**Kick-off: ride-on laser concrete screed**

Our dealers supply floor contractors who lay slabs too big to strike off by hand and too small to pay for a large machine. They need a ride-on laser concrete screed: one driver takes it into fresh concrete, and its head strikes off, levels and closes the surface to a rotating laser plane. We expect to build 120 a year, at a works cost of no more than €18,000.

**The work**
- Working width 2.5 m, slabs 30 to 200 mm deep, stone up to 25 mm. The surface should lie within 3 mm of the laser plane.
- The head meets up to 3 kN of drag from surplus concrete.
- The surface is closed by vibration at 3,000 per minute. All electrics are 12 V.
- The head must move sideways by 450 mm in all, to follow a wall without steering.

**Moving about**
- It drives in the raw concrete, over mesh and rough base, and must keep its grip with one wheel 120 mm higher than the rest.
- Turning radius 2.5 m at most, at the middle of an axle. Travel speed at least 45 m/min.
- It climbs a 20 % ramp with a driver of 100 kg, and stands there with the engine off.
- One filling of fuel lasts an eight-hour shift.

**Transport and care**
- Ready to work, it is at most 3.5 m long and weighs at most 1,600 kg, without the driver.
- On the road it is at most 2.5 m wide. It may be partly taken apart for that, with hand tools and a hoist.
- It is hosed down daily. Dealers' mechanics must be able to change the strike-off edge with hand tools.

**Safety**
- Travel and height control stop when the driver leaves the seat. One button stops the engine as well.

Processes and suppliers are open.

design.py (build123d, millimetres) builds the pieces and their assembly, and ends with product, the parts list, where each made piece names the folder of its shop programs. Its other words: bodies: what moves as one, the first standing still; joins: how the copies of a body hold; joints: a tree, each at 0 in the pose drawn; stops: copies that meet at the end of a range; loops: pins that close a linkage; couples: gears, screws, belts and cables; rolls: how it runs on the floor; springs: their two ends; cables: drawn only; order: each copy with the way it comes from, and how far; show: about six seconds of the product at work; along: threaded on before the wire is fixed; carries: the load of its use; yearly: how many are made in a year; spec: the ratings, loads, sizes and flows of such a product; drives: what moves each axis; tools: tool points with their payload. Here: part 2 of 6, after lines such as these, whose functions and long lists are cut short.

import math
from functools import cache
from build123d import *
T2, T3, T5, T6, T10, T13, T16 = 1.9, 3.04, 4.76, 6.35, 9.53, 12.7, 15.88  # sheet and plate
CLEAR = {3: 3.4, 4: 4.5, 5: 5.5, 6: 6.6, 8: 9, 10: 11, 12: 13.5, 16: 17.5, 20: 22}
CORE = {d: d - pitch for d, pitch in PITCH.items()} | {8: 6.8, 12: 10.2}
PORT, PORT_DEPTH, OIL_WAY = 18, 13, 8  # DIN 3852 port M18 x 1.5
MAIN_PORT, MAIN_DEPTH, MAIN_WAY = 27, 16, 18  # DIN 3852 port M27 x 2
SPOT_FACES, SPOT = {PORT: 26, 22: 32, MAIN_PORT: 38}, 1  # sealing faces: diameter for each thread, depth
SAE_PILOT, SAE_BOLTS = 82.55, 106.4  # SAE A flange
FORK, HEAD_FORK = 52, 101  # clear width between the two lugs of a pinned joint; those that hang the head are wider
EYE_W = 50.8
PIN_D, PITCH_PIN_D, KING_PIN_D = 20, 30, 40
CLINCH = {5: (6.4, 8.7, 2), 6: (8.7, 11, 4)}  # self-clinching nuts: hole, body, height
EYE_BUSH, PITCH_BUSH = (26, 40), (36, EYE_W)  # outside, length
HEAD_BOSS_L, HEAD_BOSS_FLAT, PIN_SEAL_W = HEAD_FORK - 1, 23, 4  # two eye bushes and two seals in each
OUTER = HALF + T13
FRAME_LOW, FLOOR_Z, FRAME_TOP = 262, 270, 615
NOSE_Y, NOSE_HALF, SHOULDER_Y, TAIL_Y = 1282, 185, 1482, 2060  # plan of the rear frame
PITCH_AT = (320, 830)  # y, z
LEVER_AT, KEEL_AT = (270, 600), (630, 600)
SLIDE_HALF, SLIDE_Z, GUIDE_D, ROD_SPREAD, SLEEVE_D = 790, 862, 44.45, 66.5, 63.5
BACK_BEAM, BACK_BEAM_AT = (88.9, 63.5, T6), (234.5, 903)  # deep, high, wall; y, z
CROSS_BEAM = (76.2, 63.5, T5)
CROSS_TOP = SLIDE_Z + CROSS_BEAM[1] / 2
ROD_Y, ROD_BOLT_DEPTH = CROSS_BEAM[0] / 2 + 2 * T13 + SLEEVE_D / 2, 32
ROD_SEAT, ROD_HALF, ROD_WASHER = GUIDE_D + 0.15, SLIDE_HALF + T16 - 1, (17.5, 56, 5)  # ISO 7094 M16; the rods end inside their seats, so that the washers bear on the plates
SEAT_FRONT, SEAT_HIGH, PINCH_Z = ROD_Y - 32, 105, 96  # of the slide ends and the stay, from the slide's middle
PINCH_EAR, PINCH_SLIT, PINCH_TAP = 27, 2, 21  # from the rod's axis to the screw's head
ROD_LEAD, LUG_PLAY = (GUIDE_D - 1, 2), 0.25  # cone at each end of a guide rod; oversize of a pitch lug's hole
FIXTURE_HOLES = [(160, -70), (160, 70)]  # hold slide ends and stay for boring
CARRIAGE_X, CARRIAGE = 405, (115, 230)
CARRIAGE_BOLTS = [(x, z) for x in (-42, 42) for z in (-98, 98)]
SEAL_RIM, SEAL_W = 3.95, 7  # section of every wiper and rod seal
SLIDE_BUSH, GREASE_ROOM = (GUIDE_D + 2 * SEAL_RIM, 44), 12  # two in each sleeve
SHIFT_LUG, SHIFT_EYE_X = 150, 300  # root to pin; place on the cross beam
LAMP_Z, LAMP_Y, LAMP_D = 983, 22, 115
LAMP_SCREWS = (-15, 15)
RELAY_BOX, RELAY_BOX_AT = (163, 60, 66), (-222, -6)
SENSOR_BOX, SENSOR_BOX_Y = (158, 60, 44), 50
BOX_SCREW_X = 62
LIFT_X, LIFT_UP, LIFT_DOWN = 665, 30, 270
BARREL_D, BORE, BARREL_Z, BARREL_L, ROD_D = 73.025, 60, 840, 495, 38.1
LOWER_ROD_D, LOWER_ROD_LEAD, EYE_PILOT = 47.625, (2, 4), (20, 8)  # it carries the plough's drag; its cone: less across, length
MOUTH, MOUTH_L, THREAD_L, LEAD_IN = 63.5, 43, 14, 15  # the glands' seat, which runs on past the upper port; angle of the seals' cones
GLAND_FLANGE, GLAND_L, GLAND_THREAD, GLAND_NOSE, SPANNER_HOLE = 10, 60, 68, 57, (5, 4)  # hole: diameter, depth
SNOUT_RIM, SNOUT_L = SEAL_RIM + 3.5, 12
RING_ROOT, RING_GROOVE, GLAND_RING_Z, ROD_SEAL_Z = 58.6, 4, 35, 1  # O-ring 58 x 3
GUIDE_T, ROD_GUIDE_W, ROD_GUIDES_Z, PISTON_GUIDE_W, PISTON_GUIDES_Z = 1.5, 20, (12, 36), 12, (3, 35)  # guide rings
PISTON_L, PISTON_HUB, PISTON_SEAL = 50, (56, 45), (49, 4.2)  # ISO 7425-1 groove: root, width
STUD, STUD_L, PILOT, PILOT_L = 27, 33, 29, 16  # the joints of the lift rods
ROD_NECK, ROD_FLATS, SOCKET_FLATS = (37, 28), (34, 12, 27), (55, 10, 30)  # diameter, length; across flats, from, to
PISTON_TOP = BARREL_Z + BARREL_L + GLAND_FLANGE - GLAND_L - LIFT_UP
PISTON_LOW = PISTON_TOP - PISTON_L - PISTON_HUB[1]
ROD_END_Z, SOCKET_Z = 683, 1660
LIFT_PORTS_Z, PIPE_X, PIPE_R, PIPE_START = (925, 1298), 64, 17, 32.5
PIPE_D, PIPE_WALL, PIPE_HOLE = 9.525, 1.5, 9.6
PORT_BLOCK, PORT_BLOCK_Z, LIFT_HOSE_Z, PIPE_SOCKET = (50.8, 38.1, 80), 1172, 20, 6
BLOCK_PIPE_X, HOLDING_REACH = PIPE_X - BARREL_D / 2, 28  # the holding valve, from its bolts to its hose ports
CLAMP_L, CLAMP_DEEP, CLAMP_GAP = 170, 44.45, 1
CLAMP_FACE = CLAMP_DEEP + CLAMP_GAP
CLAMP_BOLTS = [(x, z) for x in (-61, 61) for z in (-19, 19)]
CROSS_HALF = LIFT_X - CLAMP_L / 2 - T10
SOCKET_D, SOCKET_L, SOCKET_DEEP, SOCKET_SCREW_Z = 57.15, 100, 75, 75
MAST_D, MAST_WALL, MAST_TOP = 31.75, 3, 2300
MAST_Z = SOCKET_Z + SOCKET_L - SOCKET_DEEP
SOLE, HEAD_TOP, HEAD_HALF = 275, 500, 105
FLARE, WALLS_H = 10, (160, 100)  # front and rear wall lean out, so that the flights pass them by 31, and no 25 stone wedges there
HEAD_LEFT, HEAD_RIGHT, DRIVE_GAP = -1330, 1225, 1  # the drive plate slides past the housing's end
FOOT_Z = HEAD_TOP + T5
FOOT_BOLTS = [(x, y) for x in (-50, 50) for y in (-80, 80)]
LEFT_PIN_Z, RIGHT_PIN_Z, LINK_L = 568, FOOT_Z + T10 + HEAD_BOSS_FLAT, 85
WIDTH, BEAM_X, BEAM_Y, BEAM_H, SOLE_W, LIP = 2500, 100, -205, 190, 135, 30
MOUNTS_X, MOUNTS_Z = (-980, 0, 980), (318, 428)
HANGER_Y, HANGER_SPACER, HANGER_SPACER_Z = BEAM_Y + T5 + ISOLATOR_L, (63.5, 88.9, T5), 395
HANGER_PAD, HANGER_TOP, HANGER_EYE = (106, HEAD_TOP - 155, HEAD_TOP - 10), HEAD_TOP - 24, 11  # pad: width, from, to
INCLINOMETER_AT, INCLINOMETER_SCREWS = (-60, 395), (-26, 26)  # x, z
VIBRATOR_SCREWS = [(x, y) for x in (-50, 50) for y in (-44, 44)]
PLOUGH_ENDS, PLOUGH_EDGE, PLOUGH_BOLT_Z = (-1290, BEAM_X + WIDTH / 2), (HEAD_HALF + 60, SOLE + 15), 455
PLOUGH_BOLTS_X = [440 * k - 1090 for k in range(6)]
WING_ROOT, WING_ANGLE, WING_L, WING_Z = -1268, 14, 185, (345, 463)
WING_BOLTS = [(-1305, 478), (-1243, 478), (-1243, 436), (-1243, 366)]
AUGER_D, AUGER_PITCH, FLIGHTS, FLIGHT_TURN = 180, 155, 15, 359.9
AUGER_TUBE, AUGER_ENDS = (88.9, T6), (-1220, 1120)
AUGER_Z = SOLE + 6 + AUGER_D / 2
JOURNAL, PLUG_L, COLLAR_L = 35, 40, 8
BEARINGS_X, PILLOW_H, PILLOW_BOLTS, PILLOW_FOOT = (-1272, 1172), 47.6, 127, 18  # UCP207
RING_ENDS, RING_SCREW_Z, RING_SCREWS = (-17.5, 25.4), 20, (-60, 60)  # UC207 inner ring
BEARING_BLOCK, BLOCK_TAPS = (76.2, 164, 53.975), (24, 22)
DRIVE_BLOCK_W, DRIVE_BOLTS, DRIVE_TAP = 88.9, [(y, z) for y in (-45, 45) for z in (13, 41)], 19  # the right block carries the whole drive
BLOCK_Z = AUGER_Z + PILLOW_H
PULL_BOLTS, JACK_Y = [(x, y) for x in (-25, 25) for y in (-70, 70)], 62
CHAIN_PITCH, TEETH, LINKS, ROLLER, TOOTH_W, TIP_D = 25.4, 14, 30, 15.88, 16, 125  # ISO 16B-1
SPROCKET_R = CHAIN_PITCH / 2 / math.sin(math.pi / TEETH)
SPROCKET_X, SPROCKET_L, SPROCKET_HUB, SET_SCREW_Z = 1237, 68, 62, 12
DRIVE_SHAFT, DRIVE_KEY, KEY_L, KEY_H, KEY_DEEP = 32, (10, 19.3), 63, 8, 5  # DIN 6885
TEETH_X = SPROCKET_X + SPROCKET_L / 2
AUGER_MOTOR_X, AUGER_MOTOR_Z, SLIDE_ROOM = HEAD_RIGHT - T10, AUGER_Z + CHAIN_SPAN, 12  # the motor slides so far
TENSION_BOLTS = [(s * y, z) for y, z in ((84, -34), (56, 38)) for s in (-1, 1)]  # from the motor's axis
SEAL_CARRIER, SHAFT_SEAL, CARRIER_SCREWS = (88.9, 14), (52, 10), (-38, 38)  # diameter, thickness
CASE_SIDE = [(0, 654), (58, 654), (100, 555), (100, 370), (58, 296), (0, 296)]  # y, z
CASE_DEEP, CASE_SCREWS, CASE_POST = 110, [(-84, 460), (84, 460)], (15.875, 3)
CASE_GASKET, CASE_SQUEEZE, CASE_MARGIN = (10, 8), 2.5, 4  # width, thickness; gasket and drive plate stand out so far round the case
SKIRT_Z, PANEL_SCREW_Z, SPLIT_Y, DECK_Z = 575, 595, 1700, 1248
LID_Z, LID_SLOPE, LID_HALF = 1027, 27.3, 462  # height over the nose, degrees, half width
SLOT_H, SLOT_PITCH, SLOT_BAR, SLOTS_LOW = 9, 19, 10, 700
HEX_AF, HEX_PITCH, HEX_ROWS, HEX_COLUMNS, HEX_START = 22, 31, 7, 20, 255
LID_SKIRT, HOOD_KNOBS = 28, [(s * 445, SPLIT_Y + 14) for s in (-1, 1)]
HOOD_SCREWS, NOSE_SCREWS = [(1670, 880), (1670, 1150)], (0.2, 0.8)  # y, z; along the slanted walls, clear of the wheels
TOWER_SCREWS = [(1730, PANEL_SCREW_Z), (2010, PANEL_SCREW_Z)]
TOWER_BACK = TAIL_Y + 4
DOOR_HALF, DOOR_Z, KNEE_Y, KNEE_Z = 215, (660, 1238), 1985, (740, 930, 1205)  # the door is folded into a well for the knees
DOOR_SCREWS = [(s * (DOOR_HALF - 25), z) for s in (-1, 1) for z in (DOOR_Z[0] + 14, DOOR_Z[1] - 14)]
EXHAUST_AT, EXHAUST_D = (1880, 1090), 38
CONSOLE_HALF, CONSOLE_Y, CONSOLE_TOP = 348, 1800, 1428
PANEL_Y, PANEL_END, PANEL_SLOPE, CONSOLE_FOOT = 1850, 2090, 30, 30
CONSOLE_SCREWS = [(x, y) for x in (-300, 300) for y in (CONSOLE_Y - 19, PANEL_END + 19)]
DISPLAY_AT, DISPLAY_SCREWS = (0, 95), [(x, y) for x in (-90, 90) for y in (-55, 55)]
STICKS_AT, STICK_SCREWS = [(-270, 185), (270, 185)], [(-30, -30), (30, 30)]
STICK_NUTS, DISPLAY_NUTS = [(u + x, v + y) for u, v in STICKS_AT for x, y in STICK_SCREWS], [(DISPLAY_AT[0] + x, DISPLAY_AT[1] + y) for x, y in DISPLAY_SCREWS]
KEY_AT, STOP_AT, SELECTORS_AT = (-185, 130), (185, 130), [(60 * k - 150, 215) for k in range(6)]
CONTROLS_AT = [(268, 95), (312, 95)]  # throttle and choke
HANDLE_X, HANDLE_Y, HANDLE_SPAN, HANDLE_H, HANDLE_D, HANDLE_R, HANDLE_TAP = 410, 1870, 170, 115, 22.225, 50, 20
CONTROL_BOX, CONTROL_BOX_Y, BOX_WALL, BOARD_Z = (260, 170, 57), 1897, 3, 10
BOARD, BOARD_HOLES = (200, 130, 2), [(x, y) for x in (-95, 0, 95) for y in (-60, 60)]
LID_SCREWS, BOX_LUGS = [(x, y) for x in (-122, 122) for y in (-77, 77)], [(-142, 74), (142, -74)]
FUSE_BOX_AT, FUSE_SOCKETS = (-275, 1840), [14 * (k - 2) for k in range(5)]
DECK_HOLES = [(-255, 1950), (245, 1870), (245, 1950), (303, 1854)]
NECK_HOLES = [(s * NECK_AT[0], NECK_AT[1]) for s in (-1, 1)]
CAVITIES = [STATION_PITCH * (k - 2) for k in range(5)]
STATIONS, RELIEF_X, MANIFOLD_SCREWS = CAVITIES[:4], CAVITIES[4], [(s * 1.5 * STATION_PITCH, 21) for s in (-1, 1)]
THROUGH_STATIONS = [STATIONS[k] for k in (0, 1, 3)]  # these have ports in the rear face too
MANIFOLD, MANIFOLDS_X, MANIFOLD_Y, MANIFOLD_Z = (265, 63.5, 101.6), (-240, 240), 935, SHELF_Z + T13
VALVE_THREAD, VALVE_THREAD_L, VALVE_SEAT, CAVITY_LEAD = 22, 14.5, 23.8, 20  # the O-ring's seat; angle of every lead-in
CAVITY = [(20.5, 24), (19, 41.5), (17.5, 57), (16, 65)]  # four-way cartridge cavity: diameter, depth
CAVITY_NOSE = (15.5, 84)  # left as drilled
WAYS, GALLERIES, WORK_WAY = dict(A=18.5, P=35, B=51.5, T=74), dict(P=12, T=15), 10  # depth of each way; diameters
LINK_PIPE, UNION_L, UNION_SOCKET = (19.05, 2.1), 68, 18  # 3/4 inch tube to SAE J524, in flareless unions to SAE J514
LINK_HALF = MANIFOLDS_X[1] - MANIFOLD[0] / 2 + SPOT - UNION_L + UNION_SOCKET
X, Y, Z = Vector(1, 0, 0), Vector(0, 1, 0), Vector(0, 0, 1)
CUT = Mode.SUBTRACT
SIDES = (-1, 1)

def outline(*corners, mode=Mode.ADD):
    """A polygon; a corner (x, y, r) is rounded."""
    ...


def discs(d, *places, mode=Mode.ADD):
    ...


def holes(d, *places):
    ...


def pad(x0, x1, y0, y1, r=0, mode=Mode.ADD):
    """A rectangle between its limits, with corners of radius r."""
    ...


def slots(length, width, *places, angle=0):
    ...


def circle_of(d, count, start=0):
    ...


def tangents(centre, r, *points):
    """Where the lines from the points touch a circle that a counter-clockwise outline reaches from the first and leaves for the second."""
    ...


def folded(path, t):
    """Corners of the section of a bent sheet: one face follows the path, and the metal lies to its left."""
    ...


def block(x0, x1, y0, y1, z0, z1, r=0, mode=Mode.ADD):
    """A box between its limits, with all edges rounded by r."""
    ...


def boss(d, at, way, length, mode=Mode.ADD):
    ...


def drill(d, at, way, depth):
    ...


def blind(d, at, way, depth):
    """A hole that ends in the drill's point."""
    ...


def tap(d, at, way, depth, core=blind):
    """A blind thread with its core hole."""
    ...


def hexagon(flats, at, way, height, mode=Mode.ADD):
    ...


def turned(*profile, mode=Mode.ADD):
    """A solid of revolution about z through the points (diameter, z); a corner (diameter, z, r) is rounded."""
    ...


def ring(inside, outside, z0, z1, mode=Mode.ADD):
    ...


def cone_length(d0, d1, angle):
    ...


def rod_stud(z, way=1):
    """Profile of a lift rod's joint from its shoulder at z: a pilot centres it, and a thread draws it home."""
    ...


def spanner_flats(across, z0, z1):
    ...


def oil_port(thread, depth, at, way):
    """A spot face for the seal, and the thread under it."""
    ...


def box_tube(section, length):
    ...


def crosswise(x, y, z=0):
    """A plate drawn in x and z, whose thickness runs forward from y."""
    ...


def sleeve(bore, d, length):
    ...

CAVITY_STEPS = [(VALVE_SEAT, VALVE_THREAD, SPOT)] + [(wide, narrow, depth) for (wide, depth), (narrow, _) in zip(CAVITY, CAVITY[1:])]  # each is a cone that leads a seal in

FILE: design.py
def make_manifold():
    """Four cartridge valves and a relief valve between one pressure gallery and one tank gallery."""
    l, w, h = MANIFOLD
    seat, *steps = [[(wide, -depth), (narrow, -depth - cone_length(wide, narrow, CAVITY_LEAD))] for wide, narrow, depth in CAVITY_STEPS]
    face, (last, end), (nose, floor) = SPOT_FACES[VALVE_THREAD], CAVITY[-1], CAVITY_NOSE
    with BuildPart() as cavity:
        turned((0, 0), (face, 0), (face, -SPOT), *seat, (VALVE_THREAD, -VALVE_THREAD_L), (CAVITY[0][0], -VALVE_THREAD_L), *sum(steps, []), (last, -end), (nose, -end), (nose, -floor), (0, -floor))
    with BuildPart() as body:
        block(-l / 2, l / 2, -w / 2, w / 2, 0, h)
        with Locations(*[(x, 0, h) for x in CAVITIES]):
            add(cavity.part, mode=CUT)
        for s, stations in zip(SIDES, (STATIONS, THROUGH_STATIONS)):
            for at in [(x, s * w / 2, h - WAYS[way]) for x in stations for way in "AB"]:
                oil_port(PORT, PORT_DEPTH, at, -s * Y)
                drill(WORK_WAY, at, -s * Y, w / 2)
        for way, d in GALLERIES.items():
            drill(d, (-l / 2, 0, h - WAYS[way]), X, l)
            for s in SIDES:
                oil_port(MAIN_PORT, MAIN_DEPTH, (s * l / 2, 0, h - WAYS[way]), -s * X)
        for x, y in MANIFOLD_SCREWS:
            drill(CLEAR[10], (x, y, 0), Z, h)
    return body.part


def make_link_pipe():
    """Joins a gallery of one manifold to that of the other."""
    d, wall = LINK_PIPE
    with BuildPart() as pipe:
        ring(d - 2 * wall, d, 0, 2 * LINK_HALF)
    return pipe.part


# ---- Hood, tower and console
def lid_height(y):
    return LID_Z + (y - NOSE_Y) * math.tan(math.radians(LID_SLOPE))


def brick_slots(start, end, top):
    """Rows of slots in a running bond, up to the line top(x)."""
    step = (end - start + SLOT_BAR) / 3
    found = {}
    for row in range(30):
        z = SLOTS_LOW + row * SLOT_PITCH
        for k in range(3 + row % 2):
            left = start + step * (k - row % 2 / 2)
            a, b = max(left, start), min(left + step - SLOT_BAR, end)
            if z < min(top(a), top(b)):
                found.setdefault(round(b - a, 3), []).append(((a + b) / 2, z))
    for length, places in found.items():
        slots(length, SLOT_H, *places)


def hood_walls(half, shoulder, nose_half, nose, height=None):
    """Five walls round a plan, whose top edge follows the lid: a band of that height, or the whole hood with its slots."""
    right = [Vector(half, SPLIT_Y - 2), Vector(half, shoulder), Vector(nose_half, nose)]
    plan = right + [Vector(-point.X, point.Y) for point in right[::-1]]
    ways = [(b - a).normalized() for a, b in zip(plan, plan[1:])]
    corner = 4  # level edge each side of a bend
    tops = [lid_height(point.Y - lead) for point, lead in zip(plan, (0, corner, T2, T2, corner, 0))]
    lows = [top - height if height else SKIRT_Z for top in tops]
    with BuildPart() as walls:
        for k, (a, b, way) in enumerate(zip(plan, plan[1:], ways)):
            length = (b - a).length
            start, end = corner * (k > 0), length - corner * (k < 4)
            with BuildSketch(Plane(a, x_dir=way, z_dir=way.cross(Z))):
                outline((start, lows[k]), (end, lows[k + 1]), (end, tops[k + 1]), (start, tops[k]))
                if not height and k in (0, 4):
                    holes(CLEAR[8], *[(abs(y - a.Y), z) for y, z in HOOD_SCREWS])
                elif not height:
                    margin = 52 if k == 2 else 22
                    brick_slots(start + margin, end - margin, lambda x: lid_height((a + way * x).Y) - 20)
                    if k != 2:
                        holes(CLEAR[8], *[(length * share, PANEL_SCREW_Z) for share in NOSE_SCREWS])
            extrude(amount=-T2)
            if k < 4:
                with BuildSketch(Plane.XY.offset(lows[k + 1])):
                    outline(*folded([tuple(point)[:2] for point in (b - way * corner, b, b + ways[k + 1] * corner)], T2))
                extrude(amount=tops[k + 1] - lows[k + 1])
    return walls.part


def make_hood_nose():
    return hood_walls(OUTER, SHOULDER_Y, NOSE_HALF, NOSE_Y)


def make_lid_skirt():
    """The band round the lid's edge."""
    return hood_walls(LID_HALF - 3, SHOULDER_Y + 3, NOSE_HALF + 6, NOSE_Y - 7, LID_SKIRT)


def make_hood_lid():
    along = lambda y: (y - NOSE_Y) / math.cos(math.radians(LID_SLOPE))
    right = [(NOSE_HALF + 8, -12, 10), (LID_HALF, along(SHOULDER_Y), 10), (LID_HALF, along(SPLIT_Y - 2), 5)]
    cells = [(HEX_PITCH * (k - (HEX_COLUMNS - 1 - row % 2) / 2), HEX_START + 27 * row) for row in range(HEX_ROWS) for k in range(HEX_COLUMNS - row % 2)]
    with BuildPart() as lid:
        with BuildSketch():
            outline(*right, *[(-x, y, r) for x, y, r in right[::-1]])
            with Locations(*cells):
                RegularPolygon(HEX_AF / 2, 6, major_radius=False, rotation=30, mode=CUT)
        extrude(amount=T3)
    return lid.part


def make_tower():
    """Back and sides of the engine bay, under the console. The hot air leaves over the tanks, and on each side of the driver"""
    with BuildPart() as tower:
        with BuildSketch(Plane.XY.offset(SKIRT_Z)):
            outline(*folded([(-OUTER, SPLIT_Y), (-OUTER, TOWER_BACK), (OUTER, TOWER_BACK), (OUTER, SPLIT_Y)], T3))
        extrude(amount=DECK_Z - T6 - SKIRT_Z)
        with BuildSketch(Plane.YZ):
            discs(CLEAR[8], *TOWER_SCREWS)
            with Locations(*[(SPLIT_Y + 50 + 20 * k, DECK_Z - 68) for k in range(15)]):
                SlotOverall(90, 11, rotation=90)
        extrude(amount=OUTER + T3, both=True, mode=CUT)
        drill(EXHAUST_D + 30, (0, *EXHAUST_AT), -X, OUTER + T3)
        with BuildSketch(Plane.XZ.offset(-TOWER_BACK)):
            pad(-DOOR_HALF - 2, DOOR_HALF + 2, DOOR_Z[0] + 30, DOOR_Z[1] - 28, 3)
            discs(CLINCH[6][0], *DOOR_SCREWS)
            with Locations(*[(s * (OUTER - 35 - 20 * k), z) for s in SIDES for k in range(6) for z in (760, 940, 1120)]):
                SlotOverall(165, 11, rotation=90)
        extrude(amount=-T3, mode=CUT)
    return tower.part


def make_hood_strip():
    """The hood screws to it"""
    with BuildPart() as strip:
        with BuildSketch():
            pad(SPLIT_Y - 50, SPLIT_Y + 30, FRAME_TOP + 200, DECK_Z - 65, 8)
            holes(8, *HOOD_SCREWS)
        extrude(amount=T10)
    return strip.part


DOOR_Y = TOWER_BACK + T3
DOOR_PATH = [(DOOR_Y, DOOR_Z[1]), (DOOR_Y, KNEE_Z[2]), (KNEE_Y, KNEE_Z[2]), (KNEE_Y, KNEE_Z[1]), (DOOR_Y, KNEE_Z[0]), (DOOR_Y, DOOR_Z[0])]


def make_service_door():
    """Leaves 700 from the seat's back to the knees, and keeps the engine's air off them"""
    with BuildPart() as door:
        with BuildSketch(Plane.YZ):
            outline(*folded(DOOR_PATH, T2))
        extrude(amount=DOOR_HALF, both=True)
        for x, z in DOOR_SCREWS:
            drill(CLEAR[6], (x, DOOR_Y, z), Y, T2)
    return door.part


def make_door_cheek():
    """Shuts one side of the knee well"""
    (_, low), knee, corner = [point[:2] for point in folded(DOOR_PATH, T2)[7:10]]
    flush = DOOR_Y + T2 - 4
    with BuildPart() as cheek:
        with BuildSketch():
            outline((flush, low + (knee[1] - low) * 4 / (DOOR_Y - KNEE_Y)), (flush, corner[1]), (*corner, 4), (*knee, 4))
        extrude(amount=T2)
    return cheek.part


def make_deck():
    with BuildPart() as deck:
        with BuildSketch():
            pad(-LID_HALF, LID_HALF, SPLIT_Y, PANEL_END + CONSOLE_FOOT + 8, 8)
            holes(CLEAR[10], *[(s * HANDLE_X, HANDLE_Y + y) for s in SIDES for y in (0, HANDLE_SPAN)])
            holes(6, *CONSOLE_SCREWS, *[(x, CONTROL_BOX_Y + y) for x, y in BOX_LUGS], *[(FUSE_BOX_AT[0] + s * 45, FUSE_BOX_AT[1]) for s in SIDES])
            holes(8, *HOOD_KNOBS)
            holes(50, *DECK_HOLES, *NECK_HOLES)
        extrude(amount=T6)
    return deck.part


def make_handle():
    with BuildPart() as handle:
        with BuildLine(Plane.XZ) as path:
            FilletPolyline((0, 0), (0, HANDLE_H), (HANDLE_SPAN, HANDLE_H), (HANDLE_SPAN, 0), radius=HANDLE_R)
        with BuildSketch():
            discs(HANDLE_D)
        sweep(path=path.line)
        for x in (0, HANDLE_SPAN):
            tap(10, (x, 0, 0), Z, HANDLE_TAP)
    return handle.part


PANEL = Plane((0, PANEL_Y, CONSOLE_TOP), x_dir=X, z_dir=Z.rotate(Axis.X, -PANEL_SLOPE))
PANEL_LOW = CONSOLE_TOP - (PANEL_END - PANEL_Y) * math.tan(math.radians(PANEL_SLOPE))
CONSOLE_PATH = [(PANEL_END + CONSOLE_FOOT, DECK_Z + T3), (PANEL_END, DECK_Z + T3), (PANEL_END, PANEL_LOW), (PANEL_Y, CONSOLE_TOP), (CONSOLE_Y, CONSOLE_TOP), (CONSOLE_Y, DECK_Z + T3), (CONSOLE_Y - CONSOLE_FOOT, DECK_Z + T3)]


def make_console():
    with BuildPart() as console:
        with BuildSketch(Plane.YZ):
            outline(*folded(CONSOLE_PATH, T3))
        extrude(amount=CONSOLE_HALF, both=True)
        for x, y in CONSOLE_SCREWS:
            drill(CLEAR[6], (x, y, DECK_Z), Z, T3)
        with BuildSketch(PANEL):
            discs(22.5, KEY_AT, STOP_AT, *SELECTORS_AT, *CONTROLS_AT)
            discs(52, *STICKS_AT)
            discs(CLINCH[5][0], *STICK_NUTS, *DISPLAY_NUTS)
            with Locations(DISPLAY_AT):
                RectangleRounded(162, 96, 2)
        extrude(amount=-T3, mode=CUT)
    return console.part


def make_console_side():
    inside = folded(CONSOLE_PATH, T3)[8:13]
    with BuildPart() as side:
        with BuildSketch():
            outline(inside[0][:2], *[(y, z, 5) for y, z, _ in inside[1:4]], inside[4][:2])
        extrude(amount=T3)
    return side.part


def make_controller_board():
    with BuildPart() as board:
        with BuildSketch():
            Rectangle(*BOARD[:2])
            holes(3.2, *BOARD_HOLES)
        extrude(amount=BOARD[2])
    return board.part


# ---- Carrier and side shift
def make_back_beam():
    return box_tube(BACK_BEAM, 2 * SLIDE_HALF)


BEAM_LOW, BEAM_FRONT, BEAM_BACK = BACK_BEAM_AT[1] - BACK_BEAM[1] / 2, BACK_BEAM_AT[0] - BACK_BEAM[0] / 2, BACK_BEAM_AT[0] + BACK_BEAM[0] / 2
ROD_SEATS, PINCH_Y = [(ROD_Y, s * ROD_SPREAD) for s in SIDES], ROD_Y - PINCH_EAR


def clamp_edge():
    """Corners round the two seats, from the top over the front to the bottom; the pinch screws' heads lie in the steps."""
    upper = [(ROD_Y + 40, SEAT_HIGH, 40), (PINCH_Y, SEAT_HIGH), (PINCH_Y, PINCH_Z - 8), (SEAT_FRONT, PINCH_Z - 13)]
    return upper + [(y, -z, *r) for y, z, *r in upper[::-1]]


def rod_clamps():
    """Each seat has a lead-in and is slit to the plate's edge, and a screw across the slit draws it shut on its guide rod."""
    for s, seat in zip(SIDES, ROD_SEATS):
        add(Solid.make_cone(ROD_SEAT / 2 + 1, ROD_SEAT / 2, 1, Plane((*seat, T16), z_dir=-Z)), mode=CUT)
        block(ROD_Y - PINCH_SLIT / 2, ROD_Y + PINCH_SLIT / 2, *sorted((s * ROD_SPREAD, s * SEAT_HIGH)), 0, T16, mode=CUT)
        drill(CLEAR[8], (PINCH_Y, s * PINCH_Z, T16 / 2), X, PINCH_EAR)
        tap(8, (ROD_Y, s * PINCH_Z, T16 / 2), X, PINCH_TAP)


def slide_end_blank():
    """The notch lets the clamp nuts pass."""
    back = BEAM_BACK + 12
    with BuildPart() as plate:
        with BuildSketch():
            outline(*clamp_edge(), (SHIFT_LUG + 35, 8 - SEAT_HIGH, 25), (back, -5, 20), (back, BEAM_LOW + BACK_BEAM[1] + 14 - SLIDE_Z, 15))
            pad(SEAT_FRONT - 20, ROD_Y - 12, -36, 36, 10, CUT)
            holes(ROD_SEAT, *ROD_SEATS)
            holes(CLEAR[6], *FIXTURE_HOLES)
        extrude(amount=T16)
    return plate.part


def make_slide_end():
    with BuildPart() as plate:
        add(slide_end_blank())
        rod_clamps()
    return plate.part


def rod_stay_blank():
    """Holds the guide rods at mid-span, and reaches round the shift cylinder to the back beam"""
    low = BEAM_LOW - SLIDE_Z
    top = low + BACK_BEAM[1] + 0.3
    with BuildPart() as stay:
        with BuildSketch():
            outline(*clamp_edge(), (SHIFT_LUG + 35, 6 - SEAT_HIGH, 25), (BEAM_BACK - 10, -15, 10), (BEAM_BACK - 10, low), (BEAM_FRONT, low), (BEAM_FRONT, top),
                    (BEAM_BACK - 20, top), (BEAM_BACK - 20, top + 12, 5))
            pad(SEAT_FRONT - 40, SHIFT_LUG + 29, -34, 34, 25, CUT)
            holes(ROD_SEAT, *ROD_SEATS)
            holes(CLEAR[6], *FIXTURE_HOLES)
        extrude(amount=T16)
    return stay.part


def make_rod_stay():
    with BuildPart() as stay:
        add(rod_stay_blank())
        rod_clamps()
    return stay.part


def beam_lug(at, d, r):
    """A plate that laps the back beam's underside and rear face, and reaches a pin."""
    toe, heel = (BEAM_FRONT + 8, BEAM_LOW - 15), (BEAM_BACK + 22, BEAM_LOW + BACK_BEAM[1] - 12)
    with BuildPart() as lug:
        with BuildSketch():
            outline((BEAM_BACK, heel[1]), (BEAM_BACK, BEAM_LOW), (toe[0], BEAM_LOW), toe, *tangents(at, r, toe, heel), heel)
            discs(2 * r, at)
            holes(d, at)
        extrude(amount=T13)
    return lug.part


def make_pitch_lug():
    return beam_lug(PITCH_AT, PITCH_PIN_D + LUG_PLAY, 38)


def make_pitch_lever():
    return beam_lug(LEVER_AT, PIN_D, 30)


def make_shift_lug():
    with BuildPart() as lug:
        with BuildSketch():
            pad(0, SHIFT_LUG, -28, 28)
            discs(56, (SHIFT_LUG, 0))
            holes(PIN_D, (SHIFT_LUG, 0))
        extrude(amount=T6)
    return lug.part


def make_guide_rod():
    length, (tip, lead) = 2 * ROD_HALF, ROD_LEAD
    with BuildPart() as rod:
        turned((0, 0), (tip, 0), (GUIDE_D, lead), (GUIDE_D, length - lead), (tip, length), (0, length))
        tap(16, (0, 0, 0), Z, ROD_BOLT_DEPTH)
        tap(16, (0, 0, length), -Z, ROD_BOLT_DEPTH)
    return rod.part


def make_slide_sleeve():
    with BuildPart() as part:
        add(sleeve(SLIDE_BUSH[0], SLEEVE_D, CARRIAGE[0]))
        drill(8, (0, 0, CARRIAGE[0] / 2), X, SLEEVE_D)  # grease way
    return part.part


def make_carriage():
    with BuildPart() as plate:
        with BuildSketch():
            RectangleRounded(CARRIAGE[0], CARRIAGE[1] - 4, 6)
            holes(12, *CARRIAGE_BOLTS)
        extrude(amount=T13)
    return plate.part


# ---- Cross beam
def make_cross_beam():
    with BuildPart() as beam:
        add(box_tube(CROSS_BEAM, 2 * CROSS_HALF))
        for s in SIDES:
            drill(5, (RELAY_BOX_AT[1], CROSS_BEAM[1] / 2, CROSS_HALF + RELAY_BOX_AT[0] + s * BOX_SCREW_X), -Y, T5)
    return beam.part


def make_beam_cap():
    with BuildPart() as cap:
        with BuildSketch():
            RectangleRounded(2 * CLAMP_FACE, CROSS_BEAM[1], 4)
            holes(12)
        extrude(amount=T10)
    return cap.part


def make_carriage_plate():
    with BuildPart() as plate:
        with BuildSketch():
            RectangleRounded(*CARRIAGE, 6)
            holes(CLEAR[12], *CARRIAGE_BOLTS)
        extrude(amount=T13)
    return plate.part


def make_carriage_rib():
    with BuildPart() as rib:
        with BuildSketch():
            outline((0, 0), (60, 0), (60, 8), (8, 75), (0, 75))
        extrude(amount=T6)
    return rib.part


def make_sensor_shelf():
    with BuildPart() as shelf:
        with BuildSketch():
            RectangleRounded(*SENSOR_BOX[:2], 5)
            holes(5, *[(s * BOX_SCREW_X, 0) for s in SIDES])
        extrude(amount=T6)
    return shelf.part


def make_lamp_bracket():
    with BuildPart() as bracket:
        with BuildSketch():
            outline((-75, CROSS_TOP), (95, CROSS_TOP), (95, LAMP_Z + 38, 8), (-75, LAMP_Z + 38, 8))
            holes(CLEAR[6], *[(x, LAMP_Z) for x in LAMP_SCREWS])
        extrude(amount=T5)
    return bracket.part


def make_clamp_half():
    half = CROSS_BEAM[1] / 2
    with BuildPart() as clamp:
        with BuildSketch():
            pad(-CLAMP_L / 2, CLAMP_L / 2, CLAMP_GAP, CLAMP_FACE)
            holes(BARREL_D)
        extrude(amount=half, both=True)
        for x, z in CLAMP_BOLTS:
            drill(CLEAR[12], (x, 0, z), Y, CLAMP_FACE)
    return clamp.part


def make_cheek():
    crown, half, low = (0, 58), CLAMP_L / 2, -CROSS_BEAM[1] / 2 - 2
    with BuildPart() as cheek:
        with BuildSketch():
            outline((-half, low, 8), (half, low, 8), (half, 36, 8), *tangents(crown, 45, (half, 36), (-half, 36)), (-half, 36, 8))
            discs(90, crown)
            holes(10, (0, crown[1] + 28))
            holes(CLEAR[12], *CLAMP_BOLTS)
        extrude(amount=T10)
    return cheek.part


# ---- Lifts
def barrel_profile(bore):
    """At each end the seals pass a thread that is wider than they are, and a cone leads each into its bore."""
    relief, cone = THREAD_L + 3, CORE[GLAND_THREAD]
    end = [(GLAND_THREAD, 0), (GLAND_THREAD, THREAD_L), (GLAND_THREAD + 0.4, THREAD_L), (GLAND_THREAD + 0.4, relief), (cone, relief), (MOUTH, relief + cone_length(cone, MOUTH, LEAD_IN)),
           (MOUTH, MOUTH_L), (bore, MOUTH_L + cone_length(MOUTH, bore, LEAD_IN))]
    return [(BARREL_D, BARREL_L), (BARREL_D, 0), *end, *[(d, BARREL_L - z) for d, z in end[::-1]]]


def make_lift_barrel():
    """Honed tube."""
    with BuildPart() as barrel:
        turned(*barrel_profile(BORE))
        for z in LIFT_PORTS_Z:
            drill(PIPE_HOLE, (0, 0, z - BARREL_Z), X, BARREL_D)
    return barrel.part


SPANNER_HOLES = [(Vector(0, s * (BARREL_D - 1) / 2, GLAND_FLANGE / 2), -s * Y) for s in SIDES]


def lift_gland(rod):
    """Holds wiper, rod seal, two guide rings in the oil behind it, and an O-ring; a hook spanner turns it"""
    land, bore, seat, snout = MOUTH - 0.08, rod + 0.4, rod + 2 * SEAL_RIM, rod + 2 * SNOUT_RIM
    with BuildPart() as gland:
        turned((seat, -SNOUT_L), (snout - 2, -SNOUT_L), (snout, 1 - SNOUT_L), (snout, 0), (BARREL_D - 3, 0), (BARREL_D - 1, 1), (BARREL_D - 1, GLAND_FLANGE), (land, GLAND_FLANGE), (land, 13),
               (GLAND_THREAD, 13), (GLAND_THREAD, GLAND_FLANGE + THREAD_L - 1), (land, GLAND_FLANGE + THREAD_L + 1.3), (land, 42), (GLAND_NOSE, 44), (GLAND_NOSE, GLAND_L - 1), (GLAND_NOSE - 2, GLAND_L),
               (bore + 2, GLAND_L), (bore, GLAND_L - 1), (bore, SEAL_W - SNOUT_L), (seat, SEAL_W - SNOUT_L))
        ring(RING_ROOT, BARREL_D, GLAND_RING_Z, GLAND_RING_Z + RING_GROOVE, CUT)
        ring(bore, seat, ROD_SEAL_Z, ROD_SEAL_Z + SEAL_W + 0.2, CUT)
        for z in ROD_GUIDES_Z:
            ring(bore, rod + 2 * GUIDE_T, z, z + ROD_GUIDE_W + 0.2, CUT)
        for at, way in SPANNER_HOLES:
            blind(SPANNER_HOLE[0], at, way, SPANNER_HOLE[1])
    return gland.part


def make_upper_gland():
    return lift_gland(ROD_D)


def make_lower_gland():
    return lift_gland(LOWER_ROD_D)


def make_piston():
    """Runs on two guide rings, with its seal between them. A stud at each end takes a rod, and the hub is the lower stop"""
    d, (hub, low), (root, width) = BORE - 0.5, PISTON_HUB, PISTON_SEAL
    top = low + PISTON_L
    with BuildPart() as piston:
        turned(*rod_stud(0, -1)[::-1], (hub - 2, 0), (hub, 1), (hub, low), (d - 2, low), (d, low + 1), (d, top - 1), (d - 2, top), *rod_stud(top))
        ring(root, BORE, low + (PISTON_L - width) / 2, low + (PISTON_L + width) / 2, CUT)
        for z in PISTON_GUIDES_Z:
            ring(BORE - 2 * GUIDE_T, BORE, low + z - 0.1, low + z + PISTON_GUIDE_W + 0.1, CUT)
    return piston.part


UPPER_ROD_L, LOWER_ROD_L, ROD_THREAD_END = SOCKET_Z - PISTON_TOP, PISTON_LOW - ROD_END_Z, PILOT_L + STUD_L + 4
ROD_HOLE = [(PILOT + 1, 0), (PILOT, 0.5), (PILOT, PILOT_L), (STUD, PILOT_L), (STUD, ROD_THREAD_END), (CORE[STUD], ROD_THREAD_END), (CORE[STUD], ROD_THREAD_END + 5), (0, ROD_THREAD_END + 5)]


def upper_rod_profile():
    """The outer end, at z = 0, has a neck that passes under the seals' lips, and a cone that lifts them."""
    (neck, long), length = ROD_NECK, UPPER_ROD_L
    return [*ROD_HOLE[::-1], (neck - 1, 0), (neck, 0.5), (neck, long), (ROD_D, long + 2), (ROD_D, length - 0.5), (ROD_D - 1, length), *[(d, length - z) for d, z in ROD_HOLE]]


def make_upper_rod():
    with BuildPart() as rod:
        turned(*upper_rod_profile())
        spanner_flats(*ROD_FLATS)
    return rod.part


def make_lower_rod():
    """Its eye is welded on at z = 0. It goes up through the gland, whose seals its cone lifts, and screws onto the piston"""
    (pilot, deep), (less, lead), d, length = EYE_PILOT, LOWER_ROD_LEAD, LOWER_ROD_D, LOWER_ROD_L
    with BuildPart() as rod:
        turned((0, deep + 1), (pilot + 0.1, deep + 1), (pilot + 0.1, 0.5), (pilot + 1.1, 0), (d - 1, 0), (d, 0.5), (d, length - lead), (d - less, length), *[(bore, length - z) for bore, z in ROD_HOLE])
    return rod.part


def rod_eye(pin_z):
    """A head boss is welded across its lower end. The butt weld to the rod goes down to the pilot and is dressed flush under the bellows; its bevel is left out"""
    drop, (pilot, high) = ROD_END_Z - pin_z - HEAD_BOSS_FLAT, EYE_PILOT
    with BuildPart() as eye:
        turned((0, -drop), (EYE_W - 8, -drop), (EYE_W, 4 - drop), (EYE_W, -1.5), (LOWER_ROD_D, 0), (pilot, 0), (pilot, high - 1), (pilot - 2, high), (0, high))
    return eye.part


def make_long_rod_eye():
    return rod_eye(LEFT_PIN_Z)


def make_short_rod_eye():
    return rod_eye(RIGHT_PIN_Z + LINK_L)


def make_port_block():
    """Carries the holding valve on its rear face, and leads each of its ways to a pipe."""
    w, d, h = PORT_BLOCK
    with BuildPart() as body:
        block(0, w, -d / 2, d / 2, -h / 2, h / 2)
        for s in SIDES:
            port = (BLOCK_PIPE_X, d / 2, s * LIFT_HOSE_Z)
            oil_port(PORT, PORT_DEPTH, port, -Y)
            drill(OIL_WAY, port, -Y, d / 2 + 4)
            blind(PIPE_HOLE, (BLOCK_PIPE_X, 0, s * h / 2), -s * Z, PIPE_SOCKET)
            drill(6, (BLOCK_PIPE_X, 0, s * h / 2), -s * Z, h / 2 - LIFT_HOSE_Z)
    return body.part


def lift_pipe(run):
    with BuildPart() as pipe:
        with BuildLine(Plane.XZ) as path:
            FilletPolyline((PIPE_START, 0), (PIPE_X, 0), (PIPE_X, run), radius=PIPE_R)
        with BuildSketch(Plane.YZ.offset(PIPE_START)):
            discs(PIPE_D)
            holes(PIPE_D - 2 * PIPE_WALL)
        sweep(path=path.line)
    return pipe.part


LOWER_RUN = PORT_BLOCK_Z - PORT_BLOCK[2] / 2 + PIPE_SOCKET - LIFT_PORTS_Z[0]
UPPER_RUN = PORT_BLOCK_Z + PORT_BLOCK[2] / 2 - PIPE_SOCKET - LIFT_PORTS_Z[1]


def make_lower_pipe():
    return lift_pipe(LOWER_RUN)


def make_upper_pipe():
    return lift_pipe(UPPER_RUN)


def socket_profile():
    bore, floor = MAST_D + 0.25, SOCKET_L - SOCKET_DEEP
    return [*rod_stud(0, -1)[::-1], (SOCKET_D - 2, 0), (SOCKET_D, 1), (SOCKET_D, SOCKET_L - 2), (SOCKET_D - 4, SOCKET_L), (bore + 2, SOCKET_L), (bore, SOCKET_L - 1), (bore, floor), (0, floor)]


def make_mast_socket():
    with BuildPart() as socket:
        turned(*socket_profile())
        spanner_flats(*SOCKET_FLATS)
        drill(8, (0, 0, SOCKET_SCREW_Z), X, SOCKET_D)
    return socket.part


def make_mast():
    with BuildPart() as mast:
        ring(MAST_D - 2 * MAST_WALL, MAST_D, 0, MAST_TOP - MAST_Z)
    return mast.part


# ---- Head
# What sits on a wall is drawn as if that stood upright, and leans out with it.
FRONT_WALL, REAR_WALL = WALLS = [Pos(0, s * HEAD_HALF, HEAD_TOP) * Rot(s * FLARE, 0, 0) * Pos(0, -s * HEAD_HALF, -HEAD_TOP) for s in SIDES]


def on_wall(s, down, out=0):
    """The y and z of a point so far down the front (-1) or rear wall, and so far off it."""
    return tuple((WALLS[s > 0] * Pos(0, s * (HEAD_HALF + out), HEAD_TOP - down)).position)[1:]


def make_head_housing():
    with BuildPart() as housing:
        with BuildSketch(Plane.YZ.offset(HEAD_LEFT)):
            outline(*folded([on_wall(1, WALLS_H[1]), on_wall(1, 0), on_wall(-1, 0), on_wall(-1, WALLS_H[0])], T5))
        extrude(amount=HEAD_RIGHT - DRIVE_GAP - HEAD_LEFT)
        with BuildSketch(Plane.XY.offset(HEAD_TOP)):
            discs(CLEAR[12], *[(s * LIFT_X + x, y) for s in SIDES for x, y in FOOT_BOLTS], *[(x, s * JACK_Y) for x in BEARINGS_X for s in SIDES])
            discs(CLEAR[10], *[(at + x, y) for at in BEARINGS_X for x, y in PULL_BOLTS])
        extrude(amount=-T5, mode=CUT)
        with Locations(REAR_WALL):
            for x in PLOUGH_BOLTS_X:
                drill(CLEAR[10], (x, HEAD_HALF + 1, PLOUGH_BOLT_Z), -Y, T5 + 2)
        with Locations(FRONT_WALL):
            for x, z in WING_BOLTS:
                drill(CLEAR[8], (x, -HEAD_HALF - 1, z), Y, T5 + 2)
            for z in INCLINOMETER_SCREWS:
                drill(5, (INCLINOMETER_AT[0], -HEAD_HALF - 1, INCLINOMETER_AT[1] + z), Y, T5 + 2)
    return housing.part


def make_head_rib():
    with BuildPart() as rib:
        with BuildSketch():
            outline((HEAD_HALF - 5, HEAD_TOP), (HEAD_HALF - 5, HEAD_TOP + 22, 4), (*on_wall(-1, -9, 13), 14), (*on_wall(-1, WALLS_H[0] - 2, 13), 4), on_wall(-1, WALLS_H[0] - 2), (*on_wall(-1, 0), 8))
        extrude(amount=T6)
    return rib.part


def make_foot_pad():
    with BuildPart() as plate:
        with BuildSketch():
            RectangleRounded(220, 190, 6)
            holes(CLEAR[12], *FOOT_BOLTS)
        extrude(amount=T5)
    return plate.part


def make_foot_plate():
    with BuildPart() as plate:
        with BuildSketch():
            RectangleRounded(136, 190, 8)
            holes(CLEAR[12], *FOOT_BOLTS)
        extrude(amount=T10)
    return plate.part


def make_foot_lug():
    low = FOOT_Z + T10 - LEFT_PIN_Z
    with BuildPart() as lug:
        with BuildSketch():
            outline((-56, low), (56, low), (56, 32, 18), (-56, 32, 18))
            holes(PIN_D)
        extrude(amount=T13)
    return lug.part


def make_foot_gusset():
    with BuildPart() as gusset:
        with BuildSketch():
            outline((0, 0), (28, 0), (28, 6), (6, 32), (0, 32))
        extrude(amount=T6)
    return gusset.part


def make_head_boss():
    """Long, so that its two bushes take the plough's moment at 16 MPa. It is welded on by its flat, and greased between them."""
    with BuildPart() as part:
        add(sleeve(EYE_BUSH[0], EYE_W, HEAD_BOSS_L))
        block(-EYE_W, EYE_W, HEAD_BOSS_FLAT, EYE_W, 0, HEAD_BOSS_L, mode=CUT)
        drill(8, (0, 0, HEAD_BOSS_L / 2), X, EYE_W)
    return part.part


def make_link_plate():
    """Swings, so that a tilted head doesn't bind the lift rods."""
    with BuildPart() as plate:
        with BuildSketch():
            outline((-21, -21, 20), (21, -21, 20), (32, 35, 30), (32, LINK_L + 26, 20), (-32, LINK_L + 26, 20), (-32, 35, 30))
            holes(PIN_D, (0, 0), (0, LINK_L))
        extrude(amount=T13)
    return plate.part


def make_link_web():
    with BuildPart() as web:
        with BuildSketch():
            Rectangle(50, HEAD_FORK)
        extrude(amount=T6)
    return web.part

def make_jack_plate():
    """Four bolts pull the bearing block up against two jack screws."""
    with BuildPart() as plate:
        with BuildSketch():
            RectangleRounded(80, 176, 6)
            holes(CLEAR[10], *PULL_BOLTS)
            holes(12, *[(0, s * JACK_Y) for s in SIDES])
        extrude(amount=T10)
    return plate.part


def bearing_block(x0, x1):
    _, l, h = BEARING_BLOCK
    block(x0, x1, -l / 2, l / 2, 0, h)
    for x, y in PULL_BOLTS:
        tap(10, (x, y, h), -Z, BLOCK_TAPS[0])
    for s in SIDES:
        tap(12, (0, s * PILLOW_BOLTS / 2, 0), Z, BLOCK_TAPS[1])


def make_bearing_block():
    with BuildPart() as body:
        bearing_block(-BEARING_BLOCK[0] / 2, BEARING_BLOCK[0] / 2)
    return body.part


DRIVE_FACE = HEAD_RIGHT - BEARINGS_X[1]


def make_drive_block():
    """Motor, chain and seal ride on it with the bearing, so that the jack screws alone set the auger's height"""
    with BuildPart() as body:
        bearing_block(DRIVE_FACE - DRIVE_BLOCK_W, DRIVE_FACE)
        for y, z in DRIVE_BOLTS:
            tap(10, (DRIVE_FACE, y, z), -X, DRIVE_TAP)
    return body.part


def make_plough():
    """Its edge runs a little above grade, ahead of the whole beam and of the chain case; slots take up the wear"""
    with BuildPart() as plough:
        with BuildSketch(Plane.YZ.offset(PLOUGH_ENDS[0])):
            outline(*folded([on_wall(1, 12), on_wall(1, 132), PLOUGH_EDGE], T6))
        extrude(amount=PLOUGH_ENDS[1] - PLOUGH_ENDS[0])
        with BuildSketch(Plane(REAR_WALL * crosswise(0, HEAD_HALF))):
            with Locations(*[(x, PLOUGH_BOLT_Z) for x in PLOUGH_BOLTS_X]):
                SlotOverall(31, CLEAR[10], rotation=90)
        extrude(amount=2 * T6, both=True, mode=CUT)
    return plough.part


def make_plough_nut():
    """Welded inside the rear wall, so that the plough is changed from outside; the flights pass it by 33"""
    with BuildPart() as nut:
        with BuildSketch():
            RectangleRounded(24, 24, 2)
            holes(10)
        extrude(amount=T10)
    return nut.part


def make_wing_plate():
    low, high = WING_Z
    with BuildPart() as plate:
        with BuildSketch():
            outline((WING_ROOT, low - 5, 3), (WING_ROOT + 39, low - 5, 5), (WING_ROOT + 39, high + 29, 5), (WING_ROOT - 52, high + 29, 5), (WING_ROOT - 52, high + 3, 5), (WING_ROOT, high + 3, 2))
            holes(CLEAR[8], *WING_BOLTS)
        extrude(amount=T5)
    return plate.part


def make_wing_doubler():
    """Takes the wing's bolts inside the housing"""
    low, high = WING_Z[0] + 5, HEAD_TOP - 2 * T5 - 0.5
    with BuildPart() as plate:
        with BuildSketch():
            pad(WING_ROOT - 52, WING_ROOT + 41, low, high, 5)
            holes(8, *WING_BOLTS)
        extrude(amount=T10)
    return plate.part


def make_wing():
    """Keeps the windrow off the finished lane. It runs along z, and its flanges point to x."""
    low, high = WING_Z
    flare = Vector(1, -1).normalized()
    with BuildPart() as wing:
        with BuildSketch():
            outline(*folded([(25, high), (0, high), (0, low), tuple(Vector(0, low) + flare * 65)[:2]], T3))
        extrude(amount=WING_L)
        with BuildSketch(Plane((0, low, 0), x_dir=Z, z_dir=X + Y)):
            outline((-1, 18), (WING_L + 1, 65), (WING_L + 1, 80), (-1, 80))
        extrude(amount=T6, both=True, mode=CUT)
    return wing.part


def make_hanger_pad():
    w, low, high = HANGER_PAD
    with BuildPart() as plate:
        with BuildSketch():
            pad(-w / 2, w / 2, low, high, 3)
        extrude(amount=T3)
    return plate.part


SPACER_Y = -HEAD_HALF - (HEAD_TOP - HANGER_SPACER_Z) * math.tan(math.radians(FLARE)) - T3 / math.cos(math.radians(FLARE))
SPACER_L = SPACER_Y - HANGER_Y - T13


def make_hanger_spacer():
    """One end is bevelled to the leaning wall"""
    with BuildPart() as spacer:
        with Locations((0, 0, -SPACER_L)):
            add(box_tube(HANGER_SPACER, 2 * SPACER_L))
        split(bisect_by=Plane((0, 0, 0), z_dir=Z.rotate(Axis.X, -FLARE)))
    return spacer.part


def make_hanger():
    with BuildPart() as hanger:
        with BuildSketch():
            outline((-40, SOLE + 12, 20), (40, SOLE + 12, 20), (40, HANGER_TOP, 36), (-40, HANGER_TOP, 36))
            holes(HANGER_EYE, (0, HANGER_TOP - 16))
            holes(10, *[(0, z) for z in MOUNTS_Z])
        extrude(amount=T13)
    return hanger.part


def make_vibrating_beam():
    top = SOLE + BEAM_H
    with BuildPart() as beam:
        with BuildSketch(Plane.YZ):
            outline(*folded([(BEAM_Y + T5 - SOLE_W, SOLE + LIP), (BEAM_Y + T5 - SOLE_W, SOLE), (BEAM_Y + T5, SOLE), (BEAM_Y + T5, top - T5), (BEAM_Y + LIP, top - T5)], T5))
        extrude(amount=WIDTH / 2, both=True)
        with BuildSketch(Plane.XZ.offset(-BEAM_Y)):
            discs(CLEAR[10], *[(x, z) for x in MOUNTS_X for z in MOUNTS_Z])
        extrude(amount=-T5, mode=CUT)
    return beam.part


def make_vibrator_pad():
    with BuildPart() as plate:
        with BuildSketch():
            RectangleRounded(150, 108, 6)
            holes(8, *VIBRATOR_SCREWS)
        extrude(amount=T10)
    return plate.part


# ---- Auger and its drive
def make_auger_tube():
    d, wall = AUGER_TUBE
    with BuildPart() as tube:
        ring(d - 2 * wall, d, 0, AUGER_ENDS[1] - AUGER_ENDS[0])
    return tube.part


FLIGHT_RADII = (AUGER_TUBE[0] / 2 + 0.1, 64, AUGER_D / 2)


def flight_face(side):
    """One face of the flight's radial section; the steeper the helix, the more of the axis the plate takes."""
    return [(r, side * T5 / 2 * math.hypot(1, AUGER_PITCH / (2 * math.pi * r))) for r in FLIGHT_RADII]


def screwed(section, turn):
    with BuildPart() as part:
        with BuildLine() as path:
            Helix(AUGER_PITCH, AUGER_PITCH * turn / 360, AUGER_D / 2)
        with BuildSketch(Plane.XZ):
            outline(*section)
        sweep(path=path.line, is_frenet=True)
    return part.part


def make_flight():
    return screwed(flight_face(-1) + flight_face(1)[::-1], FLIGHT_TURN)


def journal_start():
    """The plug, its collar, and the shoulder that takes the auger's thrust to the bearing."""
    plug, collar, seat = AUGER_TUBE[0] - 2 * AUGER_TUBE[1] - 0.3, AUGER_TUBE[0], BEARINGS_X[1] + RING_ENDS[0] - AUGER_ENDS[1]
    return [(0, -PLUG_L), (plug - 2, -PLUG_L), (plug, 1 - PLUG_L), (plug, 0), (collar, 0), (collar, COLLAR_L), (49, COLLAR_L), (45, COLLAR_L + 2), (45, seat), (JOURNAL + 3, seat), (JOURNAL - 0.02, seat + 1.5)]


def make_idle_journal():
    end = AUGER_ENDS[0] - BEARINGS_X[0] + 35
    with BuildPart() as journal:
        turned(*journal_start(), (JOURNAL - 0.02, end - 1), (JOURNAL - 2, end), (0, end))
    return journal.part


KEY_AT_Z, KEY_FLOOR = TEETH_X - AUGER_ENDS[1], DRIVE_SHAFT / 2 - KEY_DEEP


def make_drive_journal():
    seat, d = SPROCKET_X - AUGER_ENDS[1], DRIVE_SHAFT - 0.02
    with BuildPart() as journal:
        turned(*journal_start(), (JOURNAL - 0.02, seat - 2), (JOURNAL - 1, seat), (d, seat), (d, seat + SPROCKET_L + 1), (d - 2, seat + SPROCKET_L + 2), (0, seat + SPROCKET_L + 2))
        with BuildSketch(Plane.YZ.offset(KEY_FLOOR)):
            with Locations((0, KEY_AT_Z)):
                SlotOverall(KEY_L, DRIVE_KEY[0], rotation=90)
        extrude(amount=DRIVE_SHAFT, mode=CUT)
    return journal.part


def sprocket_profile():
    """The teeth stand in the middle of the hub."""
    half = [(DRIVE_SHAFT, 0.3), (DRIVE_SHAFT + 0.6, 0), (SPROCKET_HUB - 2, 0), (SPROCKET_HUB, 1), (SPROCKET_HUB, (SPROCKET_L - TOOTH_W) / 2 - 2), (SPROCKET_HUB + 4, (SPROCKET_L - TOOTH_W) / 2),
            (TIP_D - 16, (SPROCKET_L - TOOTH_W) / 2), (TIP_D, (SPROCKET_L - TOOTH_W) / 2 + 2)]
    return half + [(d, SPROCKET_L - z) for d, z in half[::-1]]


def make_sprocket():
    seats, seat = circle_of(2 * SPROCKET_R, TEETH), ROLLER + 0.3
    flank = 2 * CHAIN_PITCH - seat
    with BuildSketch() as tooth:
        discs(flank, seats[0])
        discs(flank, seats[1], mode=Mode.INTERSECT)
    with BuildPart() as sprocket:
        turned(*sprocket_profile())
        with BuildSketch():
            outline(*seats)
            with PolarLocations(0, TEETH):
                add(tooth.sketch)
            holes(seat, *seats)
            pad(0, DRIVE_KEY[1], -DRIVE_KEY[0] / 2, DRIVE_KEY[0] / 2, mode=CUT)
        extrude(amount=SPROCKET_L, mode=Mode.INTERSECT)
        drill(8, (0, 0, SET_SCREW_Z), Y, SPROCKET_HUB)
    return sprocket.part


def case_outline(r, out=0, mode=Mode.ADD):
    """The case's side, with corners of radius r, moved out so far."""
    right = [Vector(corner) for corner in CASE_SIDE]
    normals = [Z.cross(b - a).normalized() for a, b in zip(right, right[1:])]
    right = [corner + (m + n) * (out / (1 + m.dot(n))) for corner, m, n in zip(right[1:], normals, normals[1:])]
    outline(*[(at.X, at.Y, r) for at in right[::-1]], *[(-at.X, at.Y, r) for at in right], mode=mode)


def make_drive_plate():
    """Its slots clear the motor's shaft and bolts as that slides to tension the chain. The seal carrier centres itself on the journal before it is screwed tight."""
    with BuildPart() as plate:
        with BuildSketch():
            case_outline(8, CASE_MARGIN)
            slots(46 + SLIDE_ROOM, 46, (0, AUGER_MOTOR_Z), angle=90)
            slots(26 + SLIDE_ROOM, 26, *[(s * SAE_BOLTS / 2, AUGER_MOTOR_Z) for s in SIDES], angle=90)
            holes(10, *[(y, AUGER_MOTOR_Z + z) for y, z in TENSION_BOLTS])
            holes(CLEAR[10], *[(y, BLOCK_Z + z) for y, z in DRIVE_BOLTS])
            holes(44, (0, AUGER_Z))
            holes(7.5, *[(y, AUGER_Z) for y in CARRIER_SCREWS])
            holes(8, *CASE_SCREWS)
        extrude(amount=T10)
    return plate.part


def make_motor_plate():
    """Carries the motor and covers the drive plate's slots. Four bolts outside the case hold it where the chain is taut."""
    right = [(100, -56, 8), (100, -16, 8), (70, 60, 8)]
    with BuildPart() as plate:
        with BuildSketch():
            outline(*right, *[(-y, z, r) for y, z, r in right[::-1]])
            holes(SAE_PILOT + 0.25)
            holes(CLEAR[12], *[(s * SAE_BOLTS / 2, 0) for s in SIDES])
            slots(CLEAR[10] + SLIDE_ROOM, CLEAR[10], *TENSION_BOLTS, angle=90)
        extrude(amount=T10)
    return plate.part


def make_seal_carrier():
    """Its seal keeps the grout out of the chain case."""
    (d, t), (seat, deep) = SEAL_CARRIER, SHAFT_SEAL
    with BuildPart() as carrier:
        turned((JOURNAL + 2, 0), (d - 2, 0), (d, 1), (d, t - 0.5), (d - 1, t), (seat + 1, t), (seat, t - 1), (seat, t - deep - 1), (JOURNAL + 2, t - deep - 1))
        for x in CARRIER_SCREWS:
            drill(6, (x, 0, 0), Z, t)
    return carrier.part


BAND_W = CASE_DEEP - CASE_GASKET[1] + CASE_SQUEEZE


def make_case_band():
    """Half of the chain case's wall. The case holds no oil: the chain is sealed and greased."""
    with BuildPart() as band:
        with BuildSketch():
            outline(*folded(CASE_SIDE[::-1], T2))
        extrude(amount=BAND_W / 2, both=True)
    return band.part


def make_case_face():
    with BuildPart() as face:
        with BuildSketch():
            case_outline(4)
            holes(CLEAR[8], *CASE_SCREWS)
        extrude(amount=T2)
    return face.part


def make_case_post():
    with BuildPart() as post:
        ring(CASE_POST[0] - 2 * CASE_POST[1], CASE_POST[0], 0, CASE_DEEP)
    return post.part


# ---- Standard fasteners
FLATS = {6: (10, 4, 5.2, 7), 8: (13, 5.3, 6.8, 9.2), 10: (16, 6.4, 8.4, 11.4), 12: (18, 7.5, 10.8, 14.4), 16: (24, 10, 14.8, 19.6), 20: (30, 12.5, 18, 24)}  # across flats, head, nut, lock nut
CAPS = {3: (5.5, 2.5), 4: (7, 3), 5: (8.5, 4), 6: (10, 5), 8: (13, 6), 10: (16, 8), 12: (18, 10)}  # head, key
BUTTONS = {5: (9.5, 2.75, 3), 6: (10.5, 3.3, 4), 8: (14, 4.4, 5)}  # head, height, key


@cache
def make_screw(name):
    """A screw by its designation, such as ISO4017 M12x30."""
    standard, size = name.split()
    d, length = map(int, size[1:].split("x"))
    with BuildPart() as screw:
        turned((0, -length), (d - 1.2, -length), (d, 0.6 - length), (d, 0), (0, 0))
        if standard == "ISO4017":
            hexagon(FLATS[d][0], (0, 0, 0), Z, FLATS[d][1])
        elif standard == "ISO4762":
            boss(CAPS[d][0], (0, 0, 0), Z, d)
            hexagon(CAPS[d][1], (0, 0, d), -Z, d * 0.55, CUT)
        elif standard == "ISO7380":
            head, high, key = BUTTONS[d]
            turned((0, 0), (head, 0), (head, high * 0.2), (head * 0.8, high * 0.65), (head * 0.45, high), (0, high))
            hexagon(key, (0, 0, high), -Z, high * 0.6, CUT)
        else:
            hexagon(d / 2, (0, 0, 0), -Z, d * 0.4, CUT)
    return screw.part
